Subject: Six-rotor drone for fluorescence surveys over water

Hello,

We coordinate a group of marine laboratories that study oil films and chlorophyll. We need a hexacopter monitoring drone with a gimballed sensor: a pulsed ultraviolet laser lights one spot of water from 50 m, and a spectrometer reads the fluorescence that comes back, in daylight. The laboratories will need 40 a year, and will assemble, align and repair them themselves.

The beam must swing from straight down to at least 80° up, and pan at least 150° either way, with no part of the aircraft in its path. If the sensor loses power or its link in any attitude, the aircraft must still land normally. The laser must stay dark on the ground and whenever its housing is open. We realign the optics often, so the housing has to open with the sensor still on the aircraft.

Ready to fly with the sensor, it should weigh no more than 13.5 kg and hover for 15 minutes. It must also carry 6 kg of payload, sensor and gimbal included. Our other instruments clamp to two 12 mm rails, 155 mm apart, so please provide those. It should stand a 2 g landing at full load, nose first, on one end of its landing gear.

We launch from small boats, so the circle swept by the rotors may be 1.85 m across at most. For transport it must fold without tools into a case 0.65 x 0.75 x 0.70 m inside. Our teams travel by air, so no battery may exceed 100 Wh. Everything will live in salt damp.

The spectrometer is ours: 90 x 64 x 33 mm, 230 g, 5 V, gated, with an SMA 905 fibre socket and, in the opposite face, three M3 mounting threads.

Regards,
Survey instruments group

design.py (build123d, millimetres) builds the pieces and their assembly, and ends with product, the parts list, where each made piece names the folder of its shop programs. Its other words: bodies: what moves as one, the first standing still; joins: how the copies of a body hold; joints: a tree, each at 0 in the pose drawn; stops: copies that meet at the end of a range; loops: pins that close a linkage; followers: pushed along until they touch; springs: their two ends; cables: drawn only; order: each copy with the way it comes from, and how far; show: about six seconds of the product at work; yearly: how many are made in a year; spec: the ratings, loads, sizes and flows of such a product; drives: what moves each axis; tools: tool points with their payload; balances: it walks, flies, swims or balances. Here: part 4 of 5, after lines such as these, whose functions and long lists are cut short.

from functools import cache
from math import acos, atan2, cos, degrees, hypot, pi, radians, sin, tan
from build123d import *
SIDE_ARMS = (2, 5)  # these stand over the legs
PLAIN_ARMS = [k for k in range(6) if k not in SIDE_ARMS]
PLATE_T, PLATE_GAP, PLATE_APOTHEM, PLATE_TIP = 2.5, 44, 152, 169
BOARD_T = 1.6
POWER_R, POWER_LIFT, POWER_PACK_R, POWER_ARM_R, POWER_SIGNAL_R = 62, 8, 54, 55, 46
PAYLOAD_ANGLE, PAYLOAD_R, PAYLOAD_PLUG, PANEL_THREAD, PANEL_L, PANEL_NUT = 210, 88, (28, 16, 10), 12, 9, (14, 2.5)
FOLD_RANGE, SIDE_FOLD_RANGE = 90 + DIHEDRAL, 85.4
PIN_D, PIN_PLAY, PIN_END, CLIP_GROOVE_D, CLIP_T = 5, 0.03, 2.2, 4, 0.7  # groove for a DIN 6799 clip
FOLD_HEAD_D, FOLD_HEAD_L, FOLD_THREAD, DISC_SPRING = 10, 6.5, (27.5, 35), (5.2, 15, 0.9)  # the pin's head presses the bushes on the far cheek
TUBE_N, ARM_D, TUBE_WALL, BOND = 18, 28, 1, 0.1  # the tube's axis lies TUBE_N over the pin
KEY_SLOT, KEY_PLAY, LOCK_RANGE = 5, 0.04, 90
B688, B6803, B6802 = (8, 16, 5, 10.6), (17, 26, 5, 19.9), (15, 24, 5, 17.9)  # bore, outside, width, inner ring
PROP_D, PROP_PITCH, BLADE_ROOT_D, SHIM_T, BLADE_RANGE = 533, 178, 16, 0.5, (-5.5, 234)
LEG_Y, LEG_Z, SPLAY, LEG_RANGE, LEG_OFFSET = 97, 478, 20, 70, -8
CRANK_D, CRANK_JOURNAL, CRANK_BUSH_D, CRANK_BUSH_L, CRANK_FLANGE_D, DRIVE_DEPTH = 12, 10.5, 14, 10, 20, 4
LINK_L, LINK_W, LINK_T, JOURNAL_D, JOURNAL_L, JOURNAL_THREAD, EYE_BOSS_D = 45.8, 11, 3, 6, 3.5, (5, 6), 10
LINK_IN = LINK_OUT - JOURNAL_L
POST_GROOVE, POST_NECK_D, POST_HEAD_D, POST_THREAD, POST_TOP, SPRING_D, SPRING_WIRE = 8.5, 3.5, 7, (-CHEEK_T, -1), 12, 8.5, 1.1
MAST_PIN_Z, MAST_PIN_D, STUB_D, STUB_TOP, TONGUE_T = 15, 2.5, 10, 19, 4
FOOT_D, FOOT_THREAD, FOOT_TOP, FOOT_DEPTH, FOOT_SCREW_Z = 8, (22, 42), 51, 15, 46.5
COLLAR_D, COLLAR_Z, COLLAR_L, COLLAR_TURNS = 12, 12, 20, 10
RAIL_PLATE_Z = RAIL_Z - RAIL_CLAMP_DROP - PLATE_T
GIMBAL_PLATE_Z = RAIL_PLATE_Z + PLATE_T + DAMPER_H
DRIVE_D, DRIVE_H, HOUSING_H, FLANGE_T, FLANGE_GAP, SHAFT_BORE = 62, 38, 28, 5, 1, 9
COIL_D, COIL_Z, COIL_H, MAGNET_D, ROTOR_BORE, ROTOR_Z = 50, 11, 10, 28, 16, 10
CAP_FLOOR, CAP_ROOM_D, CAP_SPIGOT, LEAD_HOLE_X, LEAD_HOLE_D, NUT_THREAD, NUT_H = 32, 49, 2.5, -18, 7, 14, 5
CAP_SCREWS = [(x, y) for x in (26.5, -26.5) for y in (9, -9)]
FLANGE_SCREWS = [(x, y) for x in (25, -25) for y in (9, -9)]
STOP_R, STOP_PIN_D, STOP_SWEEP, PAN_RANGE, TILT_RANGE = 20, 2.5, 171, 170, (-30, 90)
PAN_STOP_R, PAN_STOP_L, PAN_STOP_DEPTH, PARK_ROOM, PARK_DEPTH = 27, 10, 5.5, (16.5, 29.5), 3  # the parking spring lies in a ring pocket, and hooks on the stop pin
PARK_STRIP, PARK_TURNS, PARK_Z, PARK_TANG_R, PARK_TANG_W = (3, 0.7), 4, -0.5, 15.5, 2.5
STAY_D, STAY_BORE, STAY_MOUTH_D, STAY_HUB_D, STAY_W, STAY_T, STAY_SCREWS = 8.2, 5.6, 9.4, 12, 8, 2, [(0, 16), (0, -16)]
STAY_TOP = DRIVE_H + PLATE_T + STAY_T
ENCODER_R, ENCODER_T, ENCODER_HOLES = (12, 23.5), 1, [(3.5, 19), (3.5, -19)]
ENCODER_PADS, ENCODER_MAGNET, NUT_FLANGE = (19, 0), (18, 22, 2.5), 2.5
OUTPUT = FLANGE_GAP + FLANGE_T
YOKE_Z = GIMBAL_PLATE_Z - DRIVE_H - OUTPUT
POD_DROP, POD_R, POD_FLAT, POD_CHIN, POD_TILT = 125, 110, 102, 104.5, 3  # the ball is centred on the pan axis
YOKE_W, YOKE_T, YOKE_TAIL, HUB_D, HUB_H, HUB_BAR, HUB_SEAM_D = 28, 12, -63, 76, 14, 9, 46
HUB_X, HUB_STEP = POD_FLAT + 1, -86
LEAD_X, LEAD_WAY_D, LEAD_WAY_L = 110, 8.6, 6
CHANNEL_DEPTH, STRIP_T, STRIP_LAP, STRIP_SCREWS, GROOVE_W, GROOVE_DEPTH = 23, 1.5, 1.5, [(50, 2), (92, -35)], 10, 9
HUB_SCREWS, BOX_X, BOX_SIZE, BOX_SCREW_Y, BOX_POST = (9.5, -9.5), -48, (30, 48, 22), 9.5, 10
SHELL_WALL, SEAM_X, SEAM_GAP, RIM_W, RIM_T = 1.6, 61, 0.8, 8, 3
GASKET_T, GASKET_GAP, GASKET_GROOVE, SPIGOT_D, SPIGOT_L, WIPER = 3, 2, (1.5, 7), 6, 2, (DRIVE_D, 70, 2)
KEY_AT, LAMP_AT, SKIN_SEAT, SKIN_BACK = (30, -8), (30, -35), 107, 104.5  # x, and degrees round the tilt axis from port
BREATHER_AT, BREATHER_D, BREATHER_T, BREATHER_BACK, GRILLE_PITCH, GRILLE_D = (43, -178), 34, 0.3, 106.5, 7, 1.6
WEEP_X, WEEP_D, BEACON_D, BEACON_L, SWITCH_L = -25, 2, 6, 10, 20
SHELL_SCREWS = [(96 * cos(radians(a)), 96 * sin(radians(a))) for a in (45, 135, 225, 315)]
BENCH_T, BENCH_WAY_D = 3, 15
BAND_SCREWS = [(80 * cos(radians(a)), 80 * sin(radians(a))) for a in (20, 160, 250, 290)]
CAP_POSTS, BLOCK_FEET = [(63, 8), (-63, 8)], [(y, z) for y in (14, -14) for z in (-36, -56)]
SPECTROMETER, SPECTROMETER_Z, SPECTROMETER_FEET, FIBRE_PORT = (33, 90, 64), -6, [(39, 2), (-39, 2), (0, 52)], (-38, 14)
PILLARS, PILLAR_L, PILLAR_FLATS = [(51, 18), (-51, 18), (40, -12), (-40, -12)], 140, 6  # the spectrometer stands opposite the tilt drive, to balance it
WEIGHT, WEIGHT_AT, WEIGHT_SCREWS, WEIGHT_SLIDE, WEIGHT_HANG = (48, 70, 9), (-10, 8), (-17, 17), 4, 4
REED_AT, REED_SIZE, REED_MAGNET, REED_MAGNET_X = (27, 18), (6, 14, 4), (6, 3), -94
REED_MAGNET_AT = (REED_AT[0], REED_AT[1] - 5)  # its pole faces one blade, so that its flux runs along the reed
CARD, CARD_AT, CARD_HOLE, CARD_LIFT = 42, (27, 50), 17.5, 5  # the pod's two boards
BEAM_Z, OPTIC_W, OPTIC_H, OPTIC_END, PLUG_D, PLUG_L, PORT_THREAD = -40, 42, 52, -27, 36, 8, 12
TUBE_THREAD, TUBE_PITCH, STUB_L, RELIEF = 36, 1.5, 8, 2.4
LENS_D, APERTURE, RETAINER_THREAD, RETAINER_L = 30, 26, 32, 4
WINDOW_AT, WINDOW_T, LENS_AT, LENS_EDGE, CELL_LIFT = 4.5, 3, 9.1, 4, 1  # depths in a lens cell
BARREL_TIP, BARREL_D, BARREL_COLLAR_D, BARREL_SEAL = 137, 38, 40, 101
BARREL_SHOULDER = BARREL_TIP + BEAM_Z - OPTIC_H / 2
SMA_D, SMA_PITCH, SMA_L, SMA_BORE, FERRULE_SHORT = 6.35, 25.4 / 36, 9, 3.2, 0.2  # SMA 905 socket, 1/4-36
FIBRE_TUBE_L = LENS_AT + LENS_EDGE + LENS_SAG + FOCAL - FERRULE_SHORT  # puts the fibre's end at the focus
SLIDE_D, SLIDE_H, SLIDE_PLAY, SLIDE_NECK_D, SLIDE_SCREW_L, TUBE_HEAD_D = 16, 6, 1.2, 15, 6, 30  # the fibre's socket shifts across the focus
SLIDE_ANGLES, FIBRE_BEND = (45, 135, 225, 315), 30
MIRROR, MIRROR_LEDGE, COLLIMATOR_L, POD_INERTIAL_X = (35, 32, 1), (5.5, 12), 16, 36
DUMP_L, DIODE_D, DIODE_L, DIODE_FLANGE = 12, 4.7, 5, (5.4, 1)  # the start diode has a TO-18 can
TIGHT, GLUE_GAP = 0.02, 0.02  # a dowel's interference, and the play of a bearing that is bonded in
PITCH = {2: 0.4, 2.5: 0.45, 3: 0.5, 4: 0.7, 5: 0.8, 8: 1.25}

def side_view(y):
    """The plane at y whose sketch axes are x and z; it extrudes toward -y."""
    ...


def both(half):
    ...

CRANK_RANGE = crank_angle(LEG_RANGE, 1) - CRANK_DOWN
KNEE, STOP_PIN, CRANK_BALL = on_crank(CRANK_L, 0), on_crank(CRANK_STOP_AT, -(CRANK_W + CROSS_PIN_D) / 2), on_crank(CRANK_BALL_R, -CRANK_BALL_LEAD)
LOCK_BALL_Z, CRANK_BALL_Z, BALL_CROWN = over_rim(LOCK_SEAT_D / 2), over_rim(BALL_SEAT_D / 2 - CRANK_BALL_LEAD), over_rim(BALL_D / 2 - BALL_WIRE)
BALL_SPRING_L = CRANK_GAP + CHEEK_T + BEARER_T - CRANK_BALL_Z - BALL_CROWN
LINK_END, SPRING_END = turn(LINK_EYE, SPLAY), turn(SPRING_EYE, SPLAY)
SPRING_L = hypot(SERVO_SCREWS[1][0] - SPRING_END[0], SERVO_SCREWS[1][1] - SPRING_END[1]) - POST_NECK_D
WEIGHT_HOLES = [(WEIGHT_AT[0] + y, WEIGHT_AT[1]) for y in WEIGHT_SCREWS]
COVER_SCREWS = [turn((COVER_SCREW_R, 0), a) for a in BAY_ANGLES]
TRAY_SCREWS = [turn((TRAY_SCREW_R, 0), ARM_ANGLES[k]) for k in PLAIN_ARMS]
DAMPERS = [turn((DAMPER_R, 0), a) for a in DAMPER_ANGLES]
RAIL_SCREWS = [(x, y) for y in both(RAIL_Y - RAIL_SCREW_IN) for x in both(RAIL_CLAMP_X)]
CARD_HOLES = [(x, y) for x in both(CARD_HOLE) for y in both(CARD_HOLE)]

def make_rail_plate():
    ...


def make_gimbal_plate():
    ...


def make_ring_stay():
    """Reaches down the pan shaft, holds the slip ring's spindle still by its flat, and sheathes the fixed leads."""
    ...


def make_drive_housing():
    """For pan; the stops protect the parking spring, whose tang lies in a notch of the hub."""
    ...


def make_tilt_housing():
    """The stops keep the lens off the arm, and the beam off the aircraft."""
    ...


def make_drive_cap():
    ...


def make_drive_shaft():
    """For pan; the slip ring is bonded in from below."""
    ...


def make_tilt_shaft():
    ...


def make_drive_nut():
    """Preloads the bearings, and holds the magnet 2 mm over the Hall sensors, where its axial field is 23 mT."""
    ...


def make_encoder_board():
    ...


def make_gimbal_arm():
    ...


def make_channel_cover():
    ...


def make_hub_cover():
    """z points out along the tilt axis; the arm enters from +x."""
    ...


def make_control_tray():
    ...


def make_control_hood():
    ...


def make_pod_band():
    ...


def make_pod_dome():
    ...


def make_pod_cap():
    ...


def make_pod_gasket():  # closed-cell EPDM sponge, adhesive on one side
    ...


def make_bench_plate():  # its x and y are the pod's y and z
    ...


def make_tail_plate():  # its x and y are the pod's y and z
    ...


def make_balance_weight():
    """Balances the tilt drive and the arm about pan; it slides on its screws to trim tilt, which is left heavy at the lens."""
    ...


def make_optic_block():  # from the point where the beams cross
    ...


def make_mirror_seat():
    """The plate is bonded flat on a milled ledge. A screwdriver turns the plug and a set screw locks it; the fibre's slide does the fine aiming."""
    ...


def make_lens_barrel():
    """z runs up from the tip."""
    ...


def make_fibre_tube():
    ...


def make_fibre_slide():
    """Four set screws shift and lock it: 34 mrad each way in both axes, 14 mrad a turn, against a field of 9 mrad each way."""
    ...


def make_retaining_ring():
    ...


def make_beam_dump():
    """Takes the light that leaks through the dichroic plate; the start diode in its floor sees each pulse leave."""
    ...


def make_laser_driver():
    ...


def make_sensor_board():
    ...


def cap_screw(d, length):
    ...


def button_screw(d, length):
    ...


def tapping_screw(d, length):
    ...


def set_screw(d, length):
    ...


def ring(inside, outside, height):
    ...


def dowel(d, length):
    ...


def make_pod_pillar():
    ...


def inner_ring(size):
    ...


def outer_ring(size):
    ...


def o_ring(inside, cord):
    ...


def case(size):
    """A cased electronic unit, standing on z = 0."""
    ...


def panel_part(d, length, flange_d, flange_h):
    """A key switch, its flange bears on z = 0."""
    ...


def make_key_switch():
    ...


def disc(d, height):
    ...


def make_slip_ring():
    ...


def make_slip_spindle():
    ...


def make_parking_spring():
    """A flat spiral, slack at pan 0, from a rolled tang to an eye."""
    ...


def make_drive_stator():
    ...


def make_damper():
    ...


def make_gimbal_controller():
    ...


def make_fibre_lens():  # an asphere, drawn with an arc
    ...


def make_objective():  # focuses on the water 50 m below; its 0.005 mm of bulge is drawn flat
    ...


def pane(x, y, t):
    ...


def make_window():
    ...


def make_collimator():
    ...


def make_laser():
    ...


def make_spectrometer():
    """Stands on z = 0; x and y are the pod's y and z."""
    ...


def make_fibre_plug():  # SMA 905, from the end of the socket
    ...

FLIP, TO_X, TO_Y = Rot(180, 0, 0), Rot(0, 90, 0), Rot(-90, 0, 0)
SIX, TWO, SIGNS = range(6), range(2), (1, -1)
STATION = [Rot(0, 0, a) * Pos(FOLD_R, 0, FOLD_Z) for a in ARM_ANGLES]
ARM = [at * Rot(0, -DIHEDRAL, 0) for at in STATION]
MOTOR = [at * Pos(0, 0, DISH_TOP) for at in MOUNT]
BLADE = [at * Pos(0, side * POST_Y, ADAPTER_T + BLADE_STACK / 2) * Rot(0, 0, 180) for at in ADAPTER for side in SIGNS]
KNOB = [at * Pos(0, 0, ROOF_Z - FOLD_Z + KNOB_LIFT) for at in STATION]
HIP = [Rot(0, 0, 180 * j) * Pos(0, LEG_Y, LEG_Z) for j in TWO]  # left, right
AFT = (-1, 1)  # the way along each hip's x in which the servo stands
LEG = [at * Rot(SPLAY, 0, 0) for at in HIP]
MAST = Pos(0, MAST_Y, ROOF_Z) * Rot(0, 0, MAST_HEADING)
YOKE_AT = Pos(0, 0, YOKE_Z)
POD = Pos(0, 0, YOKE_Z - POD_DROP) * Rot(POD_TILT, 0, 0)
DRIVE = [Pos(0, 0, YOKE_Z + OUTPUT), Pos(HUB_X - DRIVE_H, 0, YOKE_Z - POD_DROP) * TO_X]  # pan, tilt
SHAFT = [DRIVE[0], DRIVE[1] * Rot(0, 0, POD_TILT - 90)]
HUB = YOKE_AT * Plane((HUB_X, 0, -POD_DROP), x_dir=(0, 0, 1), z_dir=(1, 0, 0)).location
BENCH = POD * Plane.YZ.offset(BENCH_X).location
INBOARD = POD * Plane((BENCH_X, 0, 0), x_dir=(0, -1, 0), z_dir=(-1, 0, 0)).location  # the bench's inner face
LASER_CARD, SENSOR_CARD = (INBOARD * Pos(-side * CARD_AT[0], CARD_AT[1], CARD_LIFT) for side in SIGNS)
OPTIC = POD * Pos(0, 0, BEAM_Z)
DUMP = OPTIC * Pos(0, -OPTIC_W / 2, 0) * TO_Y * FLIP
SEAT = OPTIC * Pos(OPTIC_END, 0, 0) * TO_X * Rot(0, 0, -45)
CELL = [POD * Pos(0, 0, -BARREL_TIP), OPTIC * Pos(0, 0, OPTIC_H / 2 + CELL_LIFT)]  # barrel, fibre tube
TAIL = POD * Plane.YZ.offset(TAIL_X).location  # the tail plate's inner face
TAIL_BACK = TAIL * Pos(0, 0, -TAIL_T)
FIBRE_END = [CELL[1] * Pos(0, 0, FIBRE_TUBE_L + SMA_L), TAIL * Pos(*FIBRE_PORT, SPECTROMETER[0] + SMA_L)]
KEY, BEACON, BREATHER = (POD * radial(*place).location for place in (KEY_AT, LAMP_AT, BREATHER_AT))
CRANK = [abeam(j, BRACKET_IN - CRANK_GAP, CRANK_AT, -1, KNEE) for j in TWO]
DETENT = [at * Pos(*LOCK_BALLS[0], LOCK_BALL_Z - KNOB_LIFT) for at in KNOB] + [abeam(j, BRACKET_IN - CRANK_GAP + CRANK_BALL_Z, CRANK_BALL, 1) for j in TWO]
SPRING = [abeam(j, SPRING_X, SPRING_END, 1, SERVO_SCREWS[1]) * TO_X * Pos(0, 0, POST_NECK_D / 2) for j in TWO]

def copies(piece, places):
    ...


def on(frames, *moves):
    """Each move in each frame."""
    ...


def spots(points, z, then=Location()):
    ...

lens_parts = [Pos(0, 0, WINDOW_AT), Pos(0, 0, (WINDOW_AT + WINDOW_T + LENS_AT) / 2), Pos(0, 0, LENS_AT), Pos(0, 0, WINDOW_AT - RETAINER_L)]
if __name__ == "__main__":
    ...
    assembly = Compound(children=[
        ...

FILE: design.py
        *copies(tapping_screw(2.9, 16), spots(RAIL_SCREWS, RAIL_PLATE_Z, FLIP)),  # Rail screw
        Pos(0, 0, RAIL_PLATE_Z) * make_rail_plate(),  # Rail plate-1
        *copies(make_damper(), spots(DAMPERS, RAIL_PLATE_Z + PLATE_T)),  # Damper
        Pos(0, 0, GIMBAL_PLATE_Z) * make_gimbal_plate(),  # Gimbal plate-1
        DRIVE[0] * make_drive_housing(),  # Drive housing-1
        DRIVE[1] * make_tilt_housing(),  # Tilt housing-1
        *copies(make_drive_stator(), on(DRIVE, Pos(0, 0, COIL_Z))),  # Drive stator
        *copies(make_drive_cap(), DRIVE),  # Drive cap
        *copies(ring(LEAD_HOLE_D - 1, LEAD_HOLE_D - BOND, CAP_FLOOR - HOUSING_H + CAP_SPIGOT), on(DRIVE, Pos(LEAD_HOLE_X, 0, HOUSING_H - CAP_SPIGOT))),  # Cap grommet
        *copies(outer_ring(B6803), DRIVE),  # Output bearing outer
        *copies(inner_ring(B6803), DRIVE),  # Output bearing inner
        *copies(outer_ring(B6802), on(DRIVE, Pos(0, 0, CAP_FLOOR - B6802[2]))),  # Cap bearing outer
        *copies(inner_ring(B6802), on(DRIVE, Pos(0, 0, CAP_FLOOR - B6802[2]))),  # Cap bearing inner
        SHAFT[0] * make_drive_shaft(),  # Drive shaft-1
        SHAFT[0] * Pos(PAN_STOP_R, 0, PAN_STOP_DEPTH - 0.5 - PAN_STOP_L) * dowel(STOP_PIN_D, PAN_STOP_L),  # Drive stop-1
        DRIVE[0] * make_parking_spring(),  # Parking spring-1
        SHAFT[0] * make_slip_ring(),  # Slip ring-1
        DRIVE[0] * make_slip_spindle(),  # Slip ring spindle-1
        DRIVE[0] * make_ring_stay(),  # Ring stay-1
        *copies(button_screw(3, 6), on(DRIVE[:1], *spots(STAY_SCREWS, STAY_TOP))),  # Stay screw
        SHAFT[1] * make_tilt_shaft(),  # Tilt shaft-1
        SHAFT[1] * Pos(0, 0, 2 - OUTPUT) * ring(SHAFT_BORE - 0.8, SHAFT_BORE - BOND, CAP_FLOOR + NUT_H + OUTPUT - 2),  # Shaft grommet-1
        SHAFT[1] * Pos(STOP_R, 0, 0.5 - OUTPUT) * dowel(STOP_PIN_D, 8),  # Tilt stop-1
        *copies(ring(ROTOR_BORE, MAGNET_D, COIL_H + 2), on(SHAFT, Pos(0, 0, ROTOR_Z))),  # Drive rotor
        *copies(make_drive_nut(), on(SHAFT, Pos(0, 0, CAP_FLOOR))),  # Drive nut
        *copies(ring(ENCODER_MAGNET[0] + 0.05, *ENCODER_MAGNET[1:]), on(SHAFT, Pos(0, 0, CAP_FLOOR + NUT_FLANGE))),  # Encoder magnet
        *copies(make_encoder_board(), on(DRIVE, Pos(0, 0, CAP_FLOOR))),  # Encoder board
        *copies(cap_screw(2, 5), on(DRIVE, *spots(ENCODER_HOLES, CAP_FLOOR + ENCODER_T))),  # Encoder screw
        *copies(cap_screw(3, 20), spots(CAP_SCREWS, GIMBAL_PLATE_Z + PLATE_T)),  # Pan drive screw
        YOKE_AT * make_gimbal_arm(),  # Gimbal arm-1
        YOKE_AT * Pos(LEAD_X, 0, HUB_STEP) * ring(LEAD_WAY_D - 1, LEAD_WAY_D - BOND, LEAD_WAY_L),  # Hub grommet-1
        *copies(cap_screw(3, 12), spots(FLANGE_SCREWS, YOKE_Z + 5 - YOKE_T, FLIP)),  # Pan flange screw
        YOKE_AT * side_view(STRIP_T - YOKE_W / 2).location * make_channel_cover(),  # Channel cover-1
        *copies(button_screw(2.5, 6), [YOKE_AT * Pos(x, -YOKE_W / 2, z) * Rot(90, 0, 0) for x, z in STRIP_SCREWS]),  # Channel screw
        *copies(cap_screw(3, 25), on([HUB], *spots(CAP_SCREWS, HUB_BAR - 3))),  # Tilt drive screw
        HUB * make_hub_cover(),  # Hub cover-1
        *copies(button_screw(2.5, 8), [HUB * Pos(0, y, HUB_H - 2) for y in HUB_SCREWS]),  # Hub screw
        YOKE_AT * Pos(BOX_X, 0, 0) * make_control_tray(),  # Control tray-1
        YOKE_AT * Pos(BOX_X, 0, BOX_POST) * make_gimbal_controller(),  # Gimbal controller-1
        YOKE_AT * Pos(BOX_X, 0, 0) * make_control_hood(),  # Control hood-1
        *copies(tapping_screw(2.9, 25), [YOKE_AT * Pos(BOX_X, y, 5 - YOKE_T) * FLIP for y in both(BOX_SCREW_Y)]),  # Control box screw
        BENCH * make_bench_plate(),  # Bench plate-1
        BENCH * ring(BENCH_WAY_D - 3, BENCH_WAY_D - 2 * BOND, BENCH_T),  # Bench grommet-1
        *copies(cap_screw(3, 8), on([INBOARD], *spots(FLANGE_SCREWS, 0))),  # Tilt flange screw
        OPTIC * make_optic_block(),  # Optic block-1
        *copies(button_screw(3, 10), on([BENCH], *spots(BLOCK_FEET, BENCH_T))),  # Optic block screw
        SEAT * make_mirror_seat(),  # Mirror seat-1
        SEAT * Pos(0, 0, MIRROR_LEDGE[0] + MIRROR[0] / 2) * pane(MIRROR[1], MIRROR[2], MIRROR[0]),  # Dichroic plate-1
        OPTIC * Pos(OPTIC_END + PLUG_L / 2, 0, PLUG_D / 2 + 8 - 0.02) * set_screw(3, 8),  # Seat screw-1
        OPTIC * Pos(0, OPTIC_W / 2, 0) * TO_Y * make_collimator(),  # Collimator-1
        OPTIC * Pos(0, OPTIC_W / 2 + COLLIMATOR_L, 0) * TO_Y * make_laser(),  # Laser-1
        DUMP * make_beam_dump(),  # Beam dump-1
        DUMP * Pos(0, 0, DUMP_L) * panel_part(DIODE_D, DIODE_L, *DIODE_FLANGE),  # Start diode-1
        CELL[0] * make_lens_barrel(),  # Lens barrel-1
        POD * Pos(0, 0, -BARREL_SEAL) * o_ring(35, 2),  # Barrel seal-1
        CELL[1] * make_fibre_tube(),  # Fibre tube-1
        CELL[1] * Pos(0, 0, FIBRE_TUBE_L) * make_fibre_slide(),  # Fibre slide-1
        *copies(set_screw(3, SLIDE_SCREW_L), [CELL[1] * Rot(0, 0, a) * Pos(SLIDE_NECK_D / 2 + SLIDE_SCREW_L - TIGHT, 0, FIBRE_TUBE_L - SLIDE_H / 2) * TO_X for a in SLIDE_ANGLES]),  # Slide screw
        CELL[0] * lens_parts[0] * make_window(),  # Window-1
        CELL[1] * lens_parts[0] * make_window(),  # Filter-1
        *copies(o_ring(APERTURE, 2), on(CELL, lens_parts[1])),  # Lens seal
        CELL[0] * lens_parts[2] * make_objective(),  # Objective-1
        CELL[1] * lens_parts[2] * make_fibre_lens(),  # Fibre lens-1
        *copies(make_retaining_ring(), on(CELL, lens_parts[3])),  # Retaining ring
        *copies(make_pod_pillar(), on([TAIL], *spots(PILLARS, 0))),  # Pod pillar
        *copies(button_screw(3, 8), on([BENCH], *spots(PILLARS, BENCH_T)) + on([TAIL_BACK], *spots(PILLARS, 0, FLIP))),  # Pod pillar screw
        TAIL_BACK * make_tail_plate(),  # Tail plate-1
        TAIL_BACK * Pos(*WEIGHT_AT, -WEIGHT[2]) * make_balance_weight(),  # Balance weight-1
        *copies(ring(3.2, 7, 0.5), on([TAIL_BACK], *spots(WEIGHT_HOLES, -WEIGHT[2], FLIP))),  # Weight washer
        *copies(button_screw(3, 12), on([TAIL_BACK], *spots(WEIGHT_HOLES, -WEIGHT[2] - 0.5, FLIP))),  # Weight screw
        TAIL_BACK * Pos(*REED_AT) * FLIP * case(REED_SIZE),  # Reed switch-1
        TAIL * make_spectrometer(),  # Spectrometer-1
        *copies(button_screw(3, 8), on([TAIL_BACK], *spots(SPECTROMETER_FEET, 0, FLIP))),  # Spectrometer screw
        *copies(make_fibre_plug(), FIBRE_END),  # Fibre plug
        OPTIC * Pos(POD_INERTIAL_X, 0, OPTIC_H / 2) * case((20, 16, 4)),  # Pod inertial sensor-1
        LASER_CARD * make_laser_driver(),  # Laser driver-1
        SENSOR_CARD * make_sensor_board(),  # Sensor board-1
        *copies(ring(2.7, 5, CARD_LIFT), on([LASER_CARD, SENSOR_CARD], *spots(CARD_HOLES, -CARD_LIFT))),  # Card spacer
        *copies(button_screw(2.5, 10), on([LASER_CARD, SENSOR_CARD], *spots(CARD_HOLES, BOARD_T))),  # Card screw
        POD * make_pod_band(),  # Pod band-1
        KEY * Pos(0, 0, SKIN_SEAT) * make_key_switch(),  # Key switch-1
        BEACON * Pos(0, 0, SKIN_SEAT) * panel_part(BEACON_D, BEACON_L, 8, 2.5),  # Emission lamp-1
        BREATHER * Pos(0, 0, BREATHER_BACK - BREATHER_T) * disc(BREATHER_D, BREATHER_T),  # Breather-1
        *copies(tapping_screw(2.9, 9.5), on([BENCH], *spots(BAND_SCREWS, BENCH_T))),  # Pod band screw
        POD * make_pod_cap(),  # Pod cap-1
        POD * Plane.YZ.offset(POD_FLAT - SHELL_WALL - WIPER[2]).location * ring(*WIPER),  # Wiper-1
        *copies(tapping_screw(2.9, 13), on([INBOARD], *spots(CAP_POSTS, 0))),  # Pod cap screw
        POD * Plane.YZ.offset(GASKET_GAP - SEAM_GAP / 2 - GASKET_T).location * make_pod_gasket(),  # Pod gasket-1
        POD * make_pod_dome(),  # Pod dome-1
        POD * Pos(REED_MAGNET_X - REED_MAGNET[1], *REED_MAGNET_AT) * TO_X * disc(*REED_MAGNET),  # Reed magnet-1
        *copies(tapping_screw(2.9, 16), [POD * Pos(-6, y, z) * TO_X * FLIP for y, z in SHELL_SCREWS]),  # Pod dome screw
    ])


# ================================================================ the product
def at(place, x=0, y=0, z=0):
    return [round(v, 4) for v in (place * Pos(x, y, z)).position]


def way(place, x=0, y=0, z=1):
    return [round(b - a, 6) for a, b in zip(place.position, (place * Pos(x, y, z)).position)]


def nth(name, k, each=1):
    """The copies of a piece that belong to the k-th of several equal units."""
    return [f"{name}-{k * each + i + 1}" for i in range(each)]


def one(name, k=0):
    return f"{name}-{k + 1}"


def coloured(name, k):
    return one("Red " + name.lower(), k) if k < 2 else one(name, k - 2)


def blades(k):
    return nth(("Left blade", "Right blade")[k % 2], k // 2, 2)


def made(material, finish, *names, **more):
    return {n: {"folder": n.lower().removeprefix("red ").replace(" ", "_"), "material": material, "finish": finish, **more} for n in names}


def standard(size, *names, finish="blackened steel"):  # screws, nuts and clips are blackened A2 stainless
    return {n: {"bought": size, "finish": finish} for n in names}


def unit(name, sold_as, material, finish, grams, **more):
    return {name: {"bought": sold_as, "material": material, "finish": finish, "grams": grams, **more}}

def thread(male, d, pitch, z0, z1, x=0, y=0):
    return {"male": male, "d": d, "pitch": pitch, "from": [x, y, z0], "to": [x, y, z1]}


def locked(tapped_copy, *screws):
    return [[screw_copy, tapped_copy, "glue"] for screw_copy in screws]


def put(names, place=Location(), toward=(0, 0, 1), travel=30):
    return {"put": [names] if isinstance(names, str) else names, "from": way(place, *toward), "travel": travel}


def group(name, first, *steps):
    return {"group": name, "steps": [{"put": [first]}, *steps]}


def lead(d, finish, *legs, bend=0):
    """A cable through corner points, each leg (body, place, point, ...); corners are bent to 3.3 diameters where there is room."""
    stops = [(body, Vector(at(place, *point))) for body, place, *points in legs for point in points]
    ways = [b[1] - a[1] for a, b in zip(stops, stops[1:])]
    backs = [0, *(max(bend, 3.3 * d) * tan(radians(u.get_angle(v)) / 2) for u, v in zip(ways, ways[1:])), 0]
    room = [min(1, 0.98 * w.length / max(backs[i] + backs[i + 1], 1e-6)) for i, w in enumerate(ways)]
    through = [(*stops[0], ways[0])]
    for i, (body, corner) in enumerate(stops[1:-1], 1):
        back = backs[i] * min(room[i - 1], room[i])
        ends = [(body, corner + side * back * w.normalized(), w) for side, w in ((-1, ways[i - 1]), (1, ways[i]))]
        through += ends if back > 0.5 else [max(ends, key=lambda end: end[2].length)]
    through.append((*stops[-1], ways[-1]))
    return {"d": d, "finish": finish, "through": [[body, [round(v, 2) for v in p], [round(v, 3) for v in w.normalized()]] for body, p, w in through]}


ALU, HARD_ALU, STEEL, HARD_STEEL, NYLON = "aluminium 6061-T6", "aluminium 7075-T6", "stainless steel 303", "stainless steel 420", "PA12"
LAMINATE = "phenolic laminate"
BLACK, CARBON, PLASTIC, RED, SHEATH = "#1c1c1e anodised", "#222224 plastic", "#1a1a1b plastic", "#c42a2e plastic", "black rubber"
SIDES, AXES, WORLD = ("left", "right"), ("pan", "tilt"), Location()
UPWARD, DOWNWARD, PLUS_X, MINUS_X, PLUS_Y, MINUS_Y = (0, 0, 1), (0, 0, -1), (1, 0, 0), (-1, 0, 0), (0, 1, 0), (0, -1, 0)
HOUSING, DRIVE_SHAFT, DRIVE_STOP = ("Drive housing-1", "Tilt housing-1"), ("Drive shaft-1", "Tilt shaft-1"), ("Drive stop-1", "Tilt stop-1")
HANGERS = ("Right hanger-1", "Left hanger-1", "Right hanger-2", "Left hanger-2")  # under the plain arms, in their order
SERVO = [f"{side.capitalize()} servo" for side in SIDES]
PRESS_NUTS = nth("Press nut", 0, len(COVER_SCREWS + TRAY_SCREWS + STAY_SCREWS))
COVER_NUTS, TRAY_NUTS, STAY_NUTS = PRESS_NUTS[:6], PRESS_NUTS[6:10], PRESS_NUTS[10:]
LEGS_UP = {f"{side} retract": round(CRANK_RANGE) for side in SIDES}
RETAINER = thread(False, RETAINER_THREAD, 1, 0, WINDOW_AT + 0.5)

pieces = {
    **made(LAMINATE, CARBON, "Lower plate", "Upper plate", "Rail plate", "Gimbal plate", "Arm tube", "Mast tube", "Rail"),
    **made("carbon fibre", CARBON, "Leg tube", "Skid tube"),  # in epoxy, with a glass-fibre skin that keeps the carbon off the aluminium
    **made(NYLON, PLASTIC, "Top cover", "Battery bay", "Motor mount", "Ring stay", "Leg ring", "Aerial clip", "Left hanger", "Right hanger", "Rail clamp",
           "Hub cover", "Channel cover", "Control tray", "Control hood"),
    **made(NYLON, RED, "Lock knob", "Red motor mount"),
    **made(NYLON, "#202022 paint", "Pod band", "Pod dome", "Pod cap"),
    **made(ALU, BLACK, "Arm root", "Mount lid", "Motor base", "Motor bell", "Top bar", "Retract bracket", "Leg fork", "Skid tee", "Mast base", "Antenna seat",
           "Drive housing", "Tilt housing", "Drive cap", "Gimbal arm", "Bench plate", "Tail plate", "Mirror seat", "Avionics tray", "Backing ring", "Crank bearer"),
    **made("brass C360", "brass", "Balance weight"),
    **made(ALU, "#c42a2e anodised", "Red mount lid"),
    **made(HARD_ALU, BLACK, "Hinge block", "Propeller adapter", "Crank", "Retract link"),
    **made(HARD_ALU, BLACK, "Mast foot", threads=[thread(True, FOOT_D, PITCH[8], *FOOT_THREAD)]),
    **made(ALU, BLACK, "Mast collar", threads=[thread(False, FOOT_D, PITCH[8], STUB_TOP - COLLAR_Z, COLLAR_L)]),
    **made(HARD_ALU, BLACK, "Drive shaft", "Tilt shaft", threads=[thread(True, NUT_THREAD, 1, CAP_FLOOR + 0.7, CAP_FLOOR + NUT_H)]),
    **made(ALU, BLACK, "Drive nut", threads=[thread(False, NUT_THREAD, 1, 0, NUT_H)]),
    **made(ALU, BLACK, "Optic block", threads=[*(thread(False, TUBE_THREAD, TUBE_PITCH, s * OPTIC_H / 2, s * (OPTIC_H / 2 - STUB_L - 0.5)) for s in SIGNS),
                                               *({"male": False, "d": PORT_THREAD, "pitch": 0.5, "from": [0, s * OPTIC_W / 2, 0], "to": [0, s * (OPTIC_W / 2 - 4), 0]} for s in SIGNS)]),
    **made(ALU, BLACK, "Lens barrel", threads=[RETAINER, thread(True, TUBE_THREAD, TUBE_PITCH, BARREL_SHOULDER + RELIEF, BARREL_SHOULDER + STUB_L)]),
    **made(ALU, BLACK, "Fibre tube", threads=[RETAINER, thread(True, TUBE_THREAD, TUBE_PITCH, -CELL_LIFT - STUB_L, -CELL_LIFT - RELIEF)]),
    **made(ALU, BLACK, "Fibre slide", threads=[thread(True, SMA_D, SMA_PITCH, 1.5, SMA_L)]),
    **made(ALU, BLACK, "Retaining ring", threads=[thread(True, RETAINER_THREAD, 1, 0, RETAINER_L)]),
    **made(ALU, BLACK, "Beam dump", threads=[thread(True, PORT_THREAD, 0.5, -3.5, -1)]),
    **made(HARD_STEEL, "stainless steel", "Leg pin"),
    **made(STEEL, "stainless steel", "Lock shaft", "Motor shaft"),
    **made(STEEL, "stainless steel", "Fold pin", threads=[thread(True, PIN_D, PITCH[5], *FOLD_THREAD)]),
    **made(HARD_ALU, "aluminium", "Bearing spacer"),
    **made(STEEL, "stainless steel", "Spring post", threads=[thread(True, 3, PITCH[3], *POST_THREAD)]),
    **made("stainless steel 304", "stainless steel", "Leg spring", "Detent spring"),
    **made("rubber EPDM", SHEATH, "Skid cap"),
    **made("foam", SHEATH, "Pod gasket"),
    **made("FR4", "green plastic", "Power board", "Encoder board", "Laser driver", "Sensor board"),
    **standard("ISO7380 M2.5x6", "Channel screw"),
    **standard("ISO7380 M2.5x8", "Hub screw", finish="stainless steel"),
    **standard("ISO7380 M2.5x10", "Card screw", "Fan screw"),
    **standard("ISO7380 M3x5", "Power board screw"),
    **standard("ISO7380 M3x6", "Cover screw", "Tray screw", "Stay screw", "Pillar screw", "Hanger screw"),
    **standard("ISO7380 M3x8", "Knob screw", "Spectrometer screw", "Pod pillar screw"),
    **standard("ISO7380 M3x10", "Blade screw", "Optic block screw", "Motor screw"),
    **standard("ISO7380 M3x12", "Crank screw", "Weight screw"),
    **standard("ISO7380 M4x8", "Mast screw"),
    **standard("ISO7380 M4x10", "Upper block screw", "Lower block screw"),
    **standard("ISO7380 M4x14", "Bracket screw"),
    **standard("ISO7380 M4x16", "Bracket block screw"),  # these four are A4-80
    **standard("ISO7380 M5x8", "Shaft screw"),
    **standard("ISO4762 M2x5", "Encoder screw"),
    **standard("ISO4762 M2x10", "Foot screw"),
    **standard("ISO4762 M3x8", "Adapter screw", "Tilt flange screw"),
    **standard("ISO4762 M3x12", "Fork screw", "Pan flange screw"),
    **standard("ISO4762 M3x16", "Tee screw"),
    **standard("ISO4762 M3x20", "Pan drive screw"),
    **standard("ISO4762 M3x25", "Tilt drive screw"),
    **standard("ISO4762 M3x30", "Servo screw"),
    **standard("ISO4026 M3x6", "Slide screw"),
    **standard("ISO4026 M3x8", "Seat screw"),
    **standard("ISO4026 M4x8", "Stop screw"),
    **standard("TAPPING 2.2x6.5", "Lid screw"),
    **standard("TAPPING 2.2x9.5", "Band screw"),
    **standard("TAPPING 2.9x9.5", "Bay screw", "Pod band screw"),
    **standard("TAPPING 2.9x13", "Pod cap screw"),
    **standard("TAPPING 2.9x16", "Rail screw", "Pod dome screw"),
    **standard("TAPPING 2.9x25", "Control box screw"),
    **standard("ISO4032 M2", "Foot nut"),
    **standard("ISO10511 M3", "Tee nut"),
    **standard("ISO10511 M4", "Bracket nut"),
    **standard("ISO7040 M5", "Fold nut"),
    **standard("INSERT M3x4", "Hanger insert", finish="brass"),
    **standard("CLINCH M3", "Press nut"),  # the broaching kind, for laminate
    **standard("ISO7089 M3", "Weight washer"),
    **standard("ISO7089 M5", "Shaft washer"),
    **standard("BALL 5", "Detent ball", finish="stainless steel"),
    **standard("MAGNET 6x3", "Reed magnet", finish="nickel"),
    **standard("DIN6799 4", "Leg clip"),
    **standard("ISO2338 2.5x8", "Mast pin", "Tilt stop"),
    **standard("ISO2338 2.5x10", "Lock stop", "Drive stop"),
    **standard("ISO2338 3x8", "Crank stop"),
    **standard("ISO2338 4x8", "Block dowel"),
    **standard("BEARING 688", "Motor bearing outer", "Motor bearing inner", finish="steel"),
    **standard("BEARING 6803", "Output bearing outer", "Output bearing inner", finish="steel"),
    **standard("BEARING 6802", "Cap bearing outer", "Cap bearing inner", finish="steel"),
    **standard("ORING 26x2", "Lens seal", finish=SHEATH),
    **standard("ORING 35x2", "Barrel seal", finish=SHEATH),
    **unit("Cross pin", "coiled spring pin ISO 8750 3 x 32", "stainless spring steel 301", "stainless steel", 1.3),
    **unit("Block grommet", "nylon cable bush 12 x 14", "PA6", PLASTIC, 0.4),
    **unit("Root grommet", "nylon cable bush 11 x 12", "PA6", PLASTIC, 0.5),
    **unit("Cap grommet", "nylon cable bush 6 x 7", "PA6", PLASTIC, 0.1),
    **unit("Bench grommet", "nylon cable bush 12 x 14.8", "PA6", PLASTIC, 0.2),
    **unit("Hub grommet", "nylon cable bush 7.6 x 8.5", "PA6", PLASTIC, 0.1),
    **unit("Shaft grommet", "nylon cable bush 8.2 x 9", "PA6", PLASTIC, 0.4),
    **unit("Arm bush", "flanged plain bush 5 x 7 x 5", "acetal (POM)", "grey plastic", 0.3),
    **unit("Leg bush", "flanged plain bush 5 x 7 x 5", "acetal (POM)", "grey plastic", 0.3),
    **unit("Crank bush", "steel-backed flanged plain bush 12 x 14 x 10, PTFE lined", "stainless steel 316", "stainless steel", 4.5),
    **unit("Fold spring", "disc spring 15 x 5.2 x 0.7, 700 N at 0.9 high", "stainless spring steel 301", "stainless steel", 0.9),
    **unit("Motor spring", "disc spring 8 x 3.2 x 0.5, 0.7 free, 450 N when flat", "stainless spring steel 301", "stainless steel", 0.17),
    **unit("Pod pillar", "hexagon spacer M3 x 140, 6 across flats, tapped at both ends", ALU, "aluminium", 11.5, threads=[thread(False, 3, 0.5, 0, 8), thread(False, 3, 0.5, PILLAR_L, PILLAR_L - 8)]),
    **unit("Panel nut", "panel nut M12 x 1", "brass", "nickel", 1.2, threads=[thread(False, PANEL_THREAD, 1, 0, PANEL_NUT[1])]),
    **unit("Payload plug", "bulkhead socket and angled plug, 8 poles 5 A, keyed and latched", "PA6", PLASTIC, 9, threads=[thread(True, PANEL_THREAD, 1, 0, PANEL_L)]),
    **unit("Key switch", "sealed key switch 12 mm, 24 V 1 A; the key comes out only when off", "zinc", "nickel", 12, threads=[thread(True, PANEL_THREAD, 1, 0, -10)]),
    **unit("Emission lamp", "sealed LED panel lamp 6 mm, 5 V 0.1 W", "PC", "orange plastic", 1),
    **unit("Reed switch", "reed switch in a case, normally open, 24 V 0.5 A", "ABS", PLASTIC, 0.6),
    **unit("Breather", "vent membrane 34 mm, on self-adhesive polyester", "PET", PLASTIC, 0.2),
    **unit("Wiper", "greased felt ring 62 x 70 x 2", "felt", "dark grey felt", 0.6),
    **unit("Fan", "fan 25 x 25 x 7, 9 V 0.6 W, 1.2 l/s", "PBT-GF30", PLASTIC, 5),
    **unit("Blade washer", "wave spring washer 6.4 x 12 x 0.25, 1.5 free, 60 N at 0.7 high", "stainless spring steel 301", "stainless steel", 0.2, flexible=True),
    **unit("Blade shim", "PTFE shim washer 6 x 12 x 0.5", "PTFE", "grey plastic", 0.1),
    **unit("Board pillar", "hexagon spacer M3 x 8, tapped through", ALU, "aluminium", 0.4, threads=[thread(False, 3, 0.5, 0, POWER_LIFT)]),
    **unit("Card spacer", "round spacer 2.7 x 5 x 5", ALU, "aluminium", 0.2),
    **unit("Knee screw", "low-head shoulder screw 6 x 3.5, M5", "stainless steel 17-4 PH", "stainless steel", 2.8, threads=[thread(True, JOURNAL_THREAD[0], PITCH[5], 0, -JOURNAL_THREAD[1])]),
    **unit("Link screw", "low-head shoulder screw 6 x 3.5, M5", "stainless steel 17-4 PH", "stainless steel", 2.8, threads=[thread(True, JOURNAL_THREAD[0], PITCH[5], 0, -JOURNAL_THREAD[1])]),
    **unit("Battery", "lithium polymer battery 6S 22.2 V 4.5 Ah with protection, thermistor, isolated CAN port, button and side latches", "PC", "#2a2a2b plastic", 595),
    **unit("Battery contact", "battery blade connector 40 A with three data pins", "PBT-GF30", PLASTIC, 9),
    **unit("Arm plug", "XT30 plug and board socket 30 A, keyed", "PA6", "yellow plastic", 2),
    **unit("Flight controller", "flight controller 9 V 4 W with barometer and gyroscopes", ALU, "grey paint", 66),
    **unit("Radio", "control and data radio 9 V 8 W, 2.4 GHz", ALU, "dark grey paint", 70),
    **unit("Inertial unit", "inertial measurement unit 9 V 1 W", ALU, "grey paint", 25),
    **unit("Regulator", "avionics regulator module 52 V to 9 V 3 A", ALU, "grey paint", 45),
    **unit("Antenna", "satellite antenna with receiver and compass 9 V 0.5 W", "ASA", "#c9c9c9 plastic", 60),
    **unit("Aerial", "dipole aerial 2.4 GHz", "ABS", PLASTIC, 5),
    **unit("Speed controller", "brushless speed controller 52 V 25 A with lamp and bullet sockets", "FR4", "#303032 plastic", 55),
    **unit("Motor stator", "frameless outrunner motor 6015, 130 rpm/V, 44 V, 0.9 N m continuous", "steel", "copper", 188),
    **unit("Magnet ring", "frameless outrunner motor 6015, 130 rpm/V, 44 V, 0.9 N m continuous", "steel", "#2c2c2e paint", 71),
    **unit("Left blade", "folding propeller blade 21 x 7 inch, anticlockwise", "PA6-GF30", PLASTIC, 22),
    **unit("Right blade", "folding propeller blade 21 x 7 inch, clockwise", "PA6-GF30", PLASTIC, 22),
    **{n: v for name, side in zip(SERVO, SIDES) for sold in [f"retract servo 12 V 8 W, 300:1 steel gears, potentiometer, {side} hand"] for n, v in {
        **unit(name, sold, ALU, BLACK, 125), **unit(name + " output", sold, "steel", "steel", 6, threads=[thread(False, 3, 0.5, DRIVE_DEPTH - 0.2, -4)])}.items()},
    **unit("Damper", "silicone damper ball 17 x 15, 8 mm necks", "silicone", SHEATH, 3),
    **unit("Drive stator", "frameless torque motor 50 x 10, 18 V 27 W", "steel", "copper", 75),
    **unit("Drive rotor", "frameless torque motor 50 x 10, 18 V 27 W", "steel", "steel", 35),
    **unit("Slip ring", "capsule slip ring 12.5 x 25, 18 gold ways of 2 A", "PC", PLASTIC, 7),
    **unit("Slip ring spindle", "capsule slip ring 12.5 x 25, 18 gold ways of 2 A", "PC", PLASTIC, 3),
    **unit("Parking spring", "flat spiral spring 3 x 0.7, 4 turns, 31 N mm a radian either way", "stainless spring steel 301", "stainless steel", 9, flexible=True),
    **unit("Encoder magnet", "ring magnet 22 x 18 x 2.5, magnetised across", "steel", "nickel", 2.3),
    **unit("Gimbal controller", "two-axis brushless gimbal controller 18 V 1.5 A a motor, with encoder and inertial sensor inputs and a serial port", "FR4", "green plastic", 9),
    **unit("Laser", "pulsed ultraviolet microchip laser module 5 V 1 W, 1 ns pulses", "brass", "brass", 45, threads=[thread(True, PORT_THREAD, 0.5, 0, -4)]),
    **unit("Start diode", "ultraviolet PIN photodiode in a TO-18 can with diffuser, biased at 3.3 V", "stainless steel 304", "nickel", 0.4),
    **unit("Collimator", "laser collimator M12 x 0.5", ALU, BLACK, 10, threads=[thread(True, PORT_THREAD, 0.5, 0, -3.5), thread(False, PORT_THREAD, 0.5, COLLIMATOR_L, COLLIMATOR_L - 5)]),
    **unit("Dichroic plate", "long-pass dichroic plate 35 x 32 x 1", "glass", "clear", 2.5),
    **unit("Window", "fused silica window 30 x 3", "glass", "clear", 4.7),
    **unit("Filter", "laser-blocking filter 30 x 3", "glass", "clear", 5),
    **unit("Objective", "fused silica lens 30, focal length 50 m", "glass", "clear", 6.2),
    **unit("Fibre lens", "fused silica aspheric lens 30, focal length 35", "glass", "clear", 9.5),
    **unit("Spectrometer", "gated fibre spectrometer 300 to 700 nm, 5 V 1.3 W", ALU, "dark grey paint", 230,
           threads=[*(thread(False, 3, 0.5, 0, 7, x, y) for x, y in SPECTROMETER_FEET),
                    thread(True, SMA_D, SMA_PITCH, SPECTROMETER[0], SPECTROMETER[0] + SMA_L, *FIBRE_PORT)]),
    **unit("Fibre plug", "SMA 905 plug of a round-to-line fibre bundle, 7 x 200 um, aperture 0.39, long-term bend radius 24", "stainless steel 304", "stainless steel", 4, threads=[thread(False, SMA_D, SMA_PITCH, 0, -5)]),
    **unit("Pod inertial sensor", "inertial sensor module of the gimbal controller, 5 V 0.02 W", "FR4", "blue plastic", 2),
}


def stator_side(j):
    return [HOUSING[j], *(one(n, j) for n in ("Drive stator", "Drive cap", "Cap grommet", "Output bearing outer", "Cap bearing outer", "Encoder board")), *nth("Encoder screw", j, 2)]


def rotor_side(j):
    return [DRIVE_SHAFT[j], DRIVE_STOP[j], *(one(n, j) for n in ("Drive rotor", "Drive nut", "Encoder magnet", "Output bearing inner", "Cap bearing inner"))]


def every(counts):
    return [copy for name, count in counts.items() for copy in nth(name, 0, count)]


def foot_screws(k):
    """The two screws under hinge block k."""
    return nth("Bracket block screw", SIDE_ARMS.index(k), 2) if k in SIDE_ARMS else nth("Lower block screw", PLAIN_ARMS.index(k), 2)


def detent(i, name, carrier, seat):
    """The i-th sprung ball: it slides in the carrier body, and drops into the copy seat."""
    ball_copy = one("Detent ball", i)
    bodies[name] = [ball_copy]
    joints.append({"name": name, "type": "slide", "on": carrier, "moves": name, "at": at(DETENT[i]), "axis": way(DETENT[i]), "range": [0, 1]})
    followers.append({"joint": name, "between": [ball_copy, seat], "toward": -1})
    springs.append({"copy": one("Detent spring", i), "from": [name, at(DETENT[i], z=BALL_CROWN)], "to": [carrier, at(DETENT[i], z=BALL_CROWN + BALL_SPRING_L)]})


bodies, joints, joins, stops, drives, loops, springs, followers, order, cables = {"frame": []}, [], [], [], [], [], [], [], [], []

# ---------------------------------------------------------------- arms, locks, rotors and blades
for k in SIX:
    n, station, arm, motor = k + 1, STATION[k], ARM[k], MOTOR[k]
    root, boom, dish, floor, base, shaft, bell = one("Arm root", k), one("Arm tube", k), coloured("Motor mount", k), coloured("Mount lid", k), one("Motor base", k), one("Motor shaft", k), one("Motor bell", k)
    outer, inner, pins, bushes, shims, washers = (nth(name, k, 2) for name in ("Motor bearing outer", "Motor bearing inner", "Cross pin", "Arm bush", "Blade shim", "Blade washer"))
    hinge, knob, discs = one("Hinge block", k), one("Lock knob", k), nth("Motor spring", k, 4)
    fold = SIDE_FOLD_RANGE if k in SIDE_ARMS else FOLD_RANGE
    bodies[f"arm {n}"] = [root, boom, dish, floor, base, one("Speed controller", k), one("Motor stator", k), one("Root grommet", k), one("Backing ring", k), *outer, *pins, *bushes, *discs,
                          *nth("Lid screw", k, 3), *nth("Motor screw", k, 4)]
    bodies[f"lock {n}"] = [one(name, k) for name in ("Lock shaft", "Lock knob", "Knob screw")]
    bodies[f"rotor {n}"] = [shaft, bell, *inner, *shims, *washers, *(one(name, k) for name in ("Magnet ring", "Bearing spacer", "Shaft washer", "Shaft screw", "Propeller adapter", "Top bar")),
                            *nth("Adapter screw", k, 2), *nth("Blade screw", k, 2)]
    joints += [
        {"name": f"lock {n}", "type": "hinge", "on": "frame", "moves": f"lock {n}", "at": at(KNOB[k]), "axis": UPWARD, "range": [0, LOCK_RANGE], "holds_by": [one("Detent ball", k), hinge]},
        {"name": f"fold {n}", "type": "hinge", "on": "frame", "moves": f"arm {n}", "at": at(station), "axis": way(station, *PLUS_Y), "range": [0, fold],
         "after": {f"lock {n}": LOCK_RANGE}, "holds_by": [one("Lock shaft", k), root]},
        {"name": f"rotor {n}", "type": "hinge", "on": f"arm {n}", "moves": f"rotor {n}", "at": at(motor), "axis": way(motor)}]
    detent(k, f"lock detent {n}", f"lock {n}", hinge)
    for i, blade_copy in enumerate(blades(k)):
        name = f"blade {n}{'ab'[i]}"
        bodies[name] = [blade_copy]
        joints.append({"name": name, "type": "hinge", "on": f"rotor {n}", "moves": name, "at": at(BLADE[2 * k + i]), "axis": way(motor, 0, 0, -SIGNS[i]), "range": list(BLADE_RANGE),
                       "holds_by": [washers[i], blade_copy]})
        stops += [{"joint": name, "at": BLADE_RANGE[0], "between": blades(k)},
                  {"joint": name, "at": BLADE_RANGE[1], "between": [blade_copy, one(("Propeller adapter", "Top bar")[(i + k) % 2], k)]}]
    stops += [*({"joint": f"lock {n}", "at": end, "between": [knob, one("Lock stop", k)]} for end in (0, LOCK_RANGE)),
              {"joint": f"fold {n}", "at": 0, "between": [root, one("Stop screw", 2 * k)]},
              {"joint": f"fold {n}", "at": fold, "between": [one("Lid screw", 3 * k), one("Aerial clip", SIDE_ARMS.index(k))] if k in SIDE_ARMS else [root, "Lower plate-1"]}]
    drives.append({"joint": f"rotor {n}", "by": [one("Motor stator", k), one("Magnet ring", k)], "rated": 0.9, "peak": 1.2, "speed": 4700 * 6, "brake": False})
    joins += [[boom, root, "glue"], [boom, dish, "glue"], [pins[0], root, "press"], [pins[1], dish, "press"], *([bush, root, "press"] for bush in bushes),
              [one("Root grommet", k), root, "glue"], [one("Block grommet", k), hinge, "glue"], [one("Block dowel", k), hinge, "press"], [one("Lock stop", k), hinge, "press"],
              [one("Speed controller", k), floor, "glue"], [one("Motor stator", k), base, "glue"], *([race, base, "glue"] for race in outer), *([race, shaft, "press"] for race in inner),
              [shaft, bell, "press"], *locked(shaft, one("Shaft screw", k)), *locked(bell, *nth("Adapter screw", k, 2)), *locked(base, *nth("Motor screw", k, 4)),
              *locked(one("Propeller adapter", k), *nth("Blade screw", k, 2)), *locked(one("Lock shaft", k), one("Knob screw", k)),
              *locked(hinge, *nth("Stop screw", k, 2), *nth("Upper block screw", k, 2), *foot_screws(k)),
              [one("Magnet ring", k), bell, "glue"], [one("Arm plug", k), "Power board-1", "solder"],
              [one("Battery", k), one("Battery bay", k), "snap"], [COVER_NUTS[k], "Upper plate-1", "press"], [one("Damper", k), "Rail plate-1", "snap"],
              [one("Damper", k), "Gimbal plate-1", "snap"]]
    order += [
        group(f"bell {n}", bell, put(shaft, motor, travel=35), put(one("Magnet ring", k), motor, DOWNWARD), put(one("Propeller adapter", k), motor), put(nth("Adapter screw", k, 2), motor)),
        group(f"motor {n}", base, put([outer[0], inner[0]], motor, DOWNWARD), put(one("Bearing spacer", k), motor), put([outer[1], inner[1]], motor), put(one("Motor stator", k), motor),
              put(f"@bell {n}", motor, travel=35), put(one("Shaft washer", k), motor, DOWNWARD), put(one("Shaft screw", k), motor, DOWNWARD)),
        group(f"lid {n}", floor, put(one("Speed controller", k), motor)),
        group(f"hinge {n}", hinge, put(one("Block dowel", k), station, DOWNWARD), put(one("Lock stop", k), station), put(one("Lock shaft", k), station, DOWNWARD, 60), put(one("Block grommet", k), station, MINUS_X),
              put(nth("Stop screw", k, 2), station, MINUS_X)),
        group(f"arm {n}", root, put(bushes[0], arm, PLUS_Y), put(bushes[1], arm, MINUS_Y), put(one("Root grommet", k), arm, PLUS_X, 70),
              put(boom, arm, PLUS_X, 50), put(dish, arm, PLUS_X, 35), put(pins, arm, PLUS_Y, 40),
              put(f"@motor {n}", motor), put(one("Backing ring", k), motor, DOWNWARD), put(discs, motor, DOWNWARD), put(nth("Motor screw", k, 4), motor, DOWNWARD),
              put(f"@lid {n}", motor, DOWNWARD), put(nth("Lid screw", k, 3), motor, DOWNWARD),
              put(f"@hinge {n}", station, travel=60), put(one("Fold pin", k), station, MINUS_Y, 55), put(one("Fold spring", k), station, PLUS_Y), put(one("Fold nut", k), station, PLUS_Y)),
        group(f"knob {n}", knob, put(one("Detent spring", k), station, DOWNWARD), put(one("Detent ball", k), station, DOWNWARD))]

# ---------------------------------------------------------------- legs and retracts
for j, side in enumerate(SIDES):
    hip, leg, aft, fore = HIP[j], LEG[j], (AFT[j], 0, 0), (-AFT[j], 0, 0)
    fork, strut, tee, skid, bracket, crank = (one(name, j) for name in ("Leg fork", "Leg tube", "Skid tee", "Skid tube", "Retract bracket", "Crank"))
    servo, output, bushes, caps = one(SERVO[j]), one(SERVO[j] + " output"), nth("Leg bush", j, 2), nth("Skid cap", j, 2)
    bearer, journal = one("Crank bearer", j), one("Crank bush", j)
    band_screws, axis = [one("Band screw", j), one("Band screw", j + 2)], way(hip, *PLUS_X)
    bodies[f"{side} leg"] = [fork, strut, tee, skid, *bushes, *caps, *band_screws, *nth("Tee screw", j, 2), *nth("Tee nut", j, 2), one("Spring post", j + 2),
                             *(one(name, j) for name in ("Fork screw", "Link screw", "Leg ring", "Aerial clip", "Aerial"))]
    bodies[f"{side} crank"] = [output, crank, one("Crank screw", j), one("Knee screw", j)]
    bodies[f"{side} link"] = [one("Retract link", j)]
    joints += [
        {"name": f"{side} retract", "type": "hinge", "on": "frame", "moves": f"{side} crank", "at": at(CRANK[j]), "axis": axis, "range": [0, round(CRANK_RANGE)], "lifted": True},
        {"name": f"{side} knee", "type": "hinge", "on": f"{side} crank", "moves": f"{side} link", "at": at(hip, AFT[j] * LINK_IN, *KNEE), "axis": axis},
        {"name": f"{side} leg", "type": "hinge", "on": "frame", "moves": f"{side} leg", "at": at(hip), "axis": axis, "range": [-1, LEG_RANGE], "lifted": True}]
    detent(len(SIX) + j, f"{side} detent", "frame", crank)
    loops.append({"between": [f"{side} link", f"{side} leg"], "at": at(hip, AFT[j] * LINK_IN, *LINK_END), "axis": axis})
    stops.append({"joint": f"{side} retract", "at": 0, "between": [crank, one("Crank stop", j)]})
    drives.append({"joint": f"{side} retract", "by": [servo, output], "rated": 3, "peak": 5, "speed": 40, "brake": False})
    springs.append({"copy": one("Leg spring", j), "from": [f"{side} leg", at(SPRING[j])], "to": ["frame", at(SPRING[j], z=SPRING_L)]})
    joins += [*([bush, fork, "press"] for bush in bushes), *([cap, skid, "press"] for cap in caps), [one("Aerial", j), one("Aerial clip", j), "glue"], [tee, skid, "clamp"],
              [tee, strut, "glue"], *([clamp, strut, "clamp"] for clamp in (fork, one("Leg ring", j), one("Aerial clip", j))), [one("Crank stop", j), bracket, "press"],
              [journal, bracket, "press"], [journal, bearer, "press"],
              *([clip, one("Leg pin", j), "snap"] for clip in nth("Leg clip", j, 2)), *locked(fork, one("Link screw", j), one("Spring post", j + 2)),
              *locked(crank, one("Knee screw", j)), *locked(output, one("Crank screw", j)), *locked(bracket, one("Spring post", j), *nth("Servo screw", j, 2))]
    order += [
        group(f"{side} knee", crank, put(one("Retract link", j), hip, fore), put(one("Knee screw", j), hip, fore)),
        group(f"{side} servo", servo, put(output, hip, fore)),
        group(f"{side} retract", bracket, put(one("Crank stop", j), hip, aft), put(one("Spring post", j), hip, aft, 20), put(journal, hip, fore, 15), put(bearer, hip, aft),
              put(f"@{side} knee", hip, fore, 15), put(one("Detent ball", len(SIX) + j), hip, aft), put(one("Detent spring", len(SIX) + j), hip, aft), put(f"@{side} servo", hip, aft),
              put(nth("Servo screw", j, 2), hip, aft, 40), put(one("Crank screw", j), hip, fore, 20)),
        group(f"{side} leg", strut, put(one("Leg ring", j), leg, travel=170), put(one("Aerial clip", j), leg, DOWNWARD, 70), put(band_screws, leg, PLUS_X),
              put(one("Aerial", j), leg, MINUS_Y, 55), put(tee, leg, DOWNWARD, 40), put(skid, leg, PLUS_X, 320), put(nth("Tee screw", j, 2), leg), put(nth("Tee nut", j, 2), leg, DOWNWARD),
              put(caps[0], leg, PLUS_X), put(caps[1], leg, MINUS_X), put(fork, leg, travel=40), put(one("Fork screw", j), leg, PLUS_X), put(bushes[0], leg, aft), put(bushes[1], leg, fore),
              put(one("Spring post", j + 2), leg, fore))]

# ---------------------------------------------------------------- mast
bodies["mast"] = every({"Mast foot": 1, "Mast tube": 1, "Foot screw": 1, "Foot nut": 1, "Antenna seat": 1, "Antenna": 1})
bodies["collar"] = ["Mast collar-1"]
joints += [
    {"name": "mast", "type": "hinge", "on": "frame", "moves": "mast", "at": at(MAST, z=MAST_PIN_Z), "axis": way(MAST, *PLUS_Y), "range": [0, 90],
     "after": {"collar": 360 * COLLAR_TURNS}, "holds_by": ["Mast collar-1", "Mast base-1"]},
    {"name": "collar", "type": "screw", "on": "mast", "moves": "collar", "at": at(MAST, z=COLLAR_Z), "axis": UPWARD, "pitch": PITCH[8], "range": [0, 360 * COLLAR_TURNS]}]
stops += [{"joint": "mast", "at": 90, "between": ["Mast foot-1", "Mast base-1"]}, {"joint": "collar", "at": 0, "between": ["Mast collar-1", "Mast base-1"]},
          {"joint": "collar", "at": 360 * COLLAR_TURNS, "between": ["Mast collar-1", "Foot nut-1"]}]
joins += [*locked("Mast base-1", "Mast screw-1"), *locked("Foot nut-1", "Foot screw-1"),
          ["Mast pin-1", "Mast base-1", "press"], ["Mast tube-1", "Mast foot-1", "glue"], ["Antenna seat-1", "Mast tube-1", "glue"], ["Antenna-1", "Antenna seat-1", "glue"]]
order.append(group("mast", "Mast base-1", put("Mast foot-1"), put("Mast pin-1", MAST, PLUS_Y), put("Mast collar-1", travel=45), put("Mast tube-1"), put("Foot screw-1", MAST, MINUS_Y),
                   put("Foot nut-1", MAST, PLUS_Y), put("Antenna seat-1"), put("Antenna-1")))

# ---------------------------------------------------------------- gimbal and pod
bodies["gimbal arm"] = rotor_side(0) + stator_side(1) + every({
    "Gimbal arm": 1, "Slip ring": 1, "Hub grommet": 1, "Pan flange screw": 4, "Channel cover": 1, "Channel screw": 2, "Tilt drive screw": 4, "Hub cover": 1, "Hub screw": 2, "Control tray": 1,
    "Gimbal controller": 1, "Control hood": 1, "Control box screw": 2})
bodies["pod"] = rotor_side(1) + every({
    "Bench plate": 1, "Shaft grommet": 1, "Bench grommet": 1, "Tilt flange screw": 4, "Optic block": 1, "Optic block screw": 4, "Mirror seat": 1, "Dichroic plate": 1, "Seat screw": 1, "Collimator": 1, "Laser": 1,
    "Beam dump": 1, "Start diode": 1, "Lens barrel": 1, "Barrel seal": 1, "Fibre tube": 1, "Window": 1, "Filter": 1, "Lens seal": 2, "Objective": 1, "Fibre lens": 1, "Retaining ring": 2, "Spectrometer": 1,
    "Spectrometer screw": 3, "Fibre plug": 2, "Pod inertial sensor": 1, "Laser driver": 1, "Sensor board": 1, "Card spacer": 8, "Card screw": 8, "Pod band": 1,
    "Pod band screw": 4, "Pod cap": 1, "Pod cap screw": 2, "Pod gasket": 1, "Pod dome": 1, "Pod dome screw": 4, "Fibre slide": 1, "Slide screw": 4, "Pod pillar": 4, "Pod pillar screw": 8,
    "Tail plate": 1, "Balance weight": 1, "Weight washer": 2, "Weight screw": 2, "Reed switch": 1, "Reed magnet": 1, "Key switch": 1, "Emission lamp": 1, "Breather": 1,
    "Wiper": 1}) + ["Panel nut-2"]
# The gimbal sweeps only in flight, with the legs up. Before it lowers them, the flight controller sends pan and tilt to 0, and waits until both report less than 60 degrees.
# A gimbal that has lost its supply or its link lets go: a spring turns pan back, and the pod's own weight turns the lens down. So after 10 s without a report the legs come down all the same.
joints += [
    {"name": "pan", "type": "hinge", "on": "frame", "moves": "gimbal arm", "at": at(DRIVE[0]), "axis": UPWARD, "range": [-PAN_RANGE, PAN_RANGE], "after": LEGS_UP, "lifted": True},
    {"name": "tilt", "type": "hinge", "on": "gimbal arm", "moves": "pod", "at": at(DRIVE[1]), "axis": PLUS_X, "range": [end - POD_TILT for end in TILT_RANGE], "after": LEGS_UP, "lifted": True}]
springs.append({"copy": "Parking spring-1", "from": ["frame", at(DRIVE[0], PARK_TANG_R, 0, PARK_Z + PARK_STRIP[0] / 2)],
                "to": ["gimbal arm", at(DRIVE[0], PAN_STOP_R, 0, PARK_Z + PARK_STRIP[0] / 2)]})
for j, name in enumerate(AXES):
    drive, housing, cap, shaft = DRIVE[j], HOUSING[j], one("Drive cap", j), DRIVE_SHAFT[j]
    in_bore = put("Shaft grommet-1", drive, travel=45) if j else put(["Slip ring-1", "Slip ring spindle-1"], drive, DOWNWARD, 40)
    drives.append({"joint": name, "by": [one("Drive stator", j), one("Drive rotor", j)], "rated": 0.3, "peak": 0.45, "speed": 90, "brake": False})  # 12 W and 27 W
    joins += [[one("Drive stator", j), housing, "glue"], [one("Output bearing outer", j), housing, "glue"], [one("Cap bearing outer", j), cap, "glue"], [one("Drive rotor", j), shaft, "glue"],
              *([copy, shaft, "press"] for copy in (DRIVE_STOP[j], one("Output bearing inner", j), one("Cap bearing inner", j))),
              [one("Cap grommet", j), cap, "glue"], [one("Encoder magnet", j), one("Drive nut", j), "glue"], *locked(shaft, one("Drive nut", j))]
    order += [
        group(f"{name} shaft", shaft, put(DRIVE_STOP[j], drive, DOWNWARD), in_bore),
        group(f"{name} drive", housing, put(one("Drive stator", j), drive), put([one("Output bearing outer", j), one("Output bearing inner", j)], drive, DOWNWARD),
              *[put("Parking spring-1", drive, DOWNWARD)][j:], put(f"@{name} shaft", drive, DOWNWARD, 45), put(one("Drive rotor", j), drive, travel=35), put(cap, drive), put(one("Cap grommet", j), drive),
              put([one("Cap bearing outer", j), one("Cap bearing inner", j)], drive),
              put(one("Drive nut", j), drive), put(one("Encoder magnet", j), drive), put(one("Encoder board", j), drive), put(nth("Encoder screw", j, 2), drive)),
        group(("barrel", "fibre tube")[j], ("Lens barrel-1", "Fibre tube-1")[j],
              *(put(copy, POD, DOWNWARD) for copy in (("Objective-1", "Fibre lens-1")[j], one("Lens seal", j), ("Window-1", "Filter-1")[j], one("Retaining ring", j), *["Barrel seal-1"][j:])))]
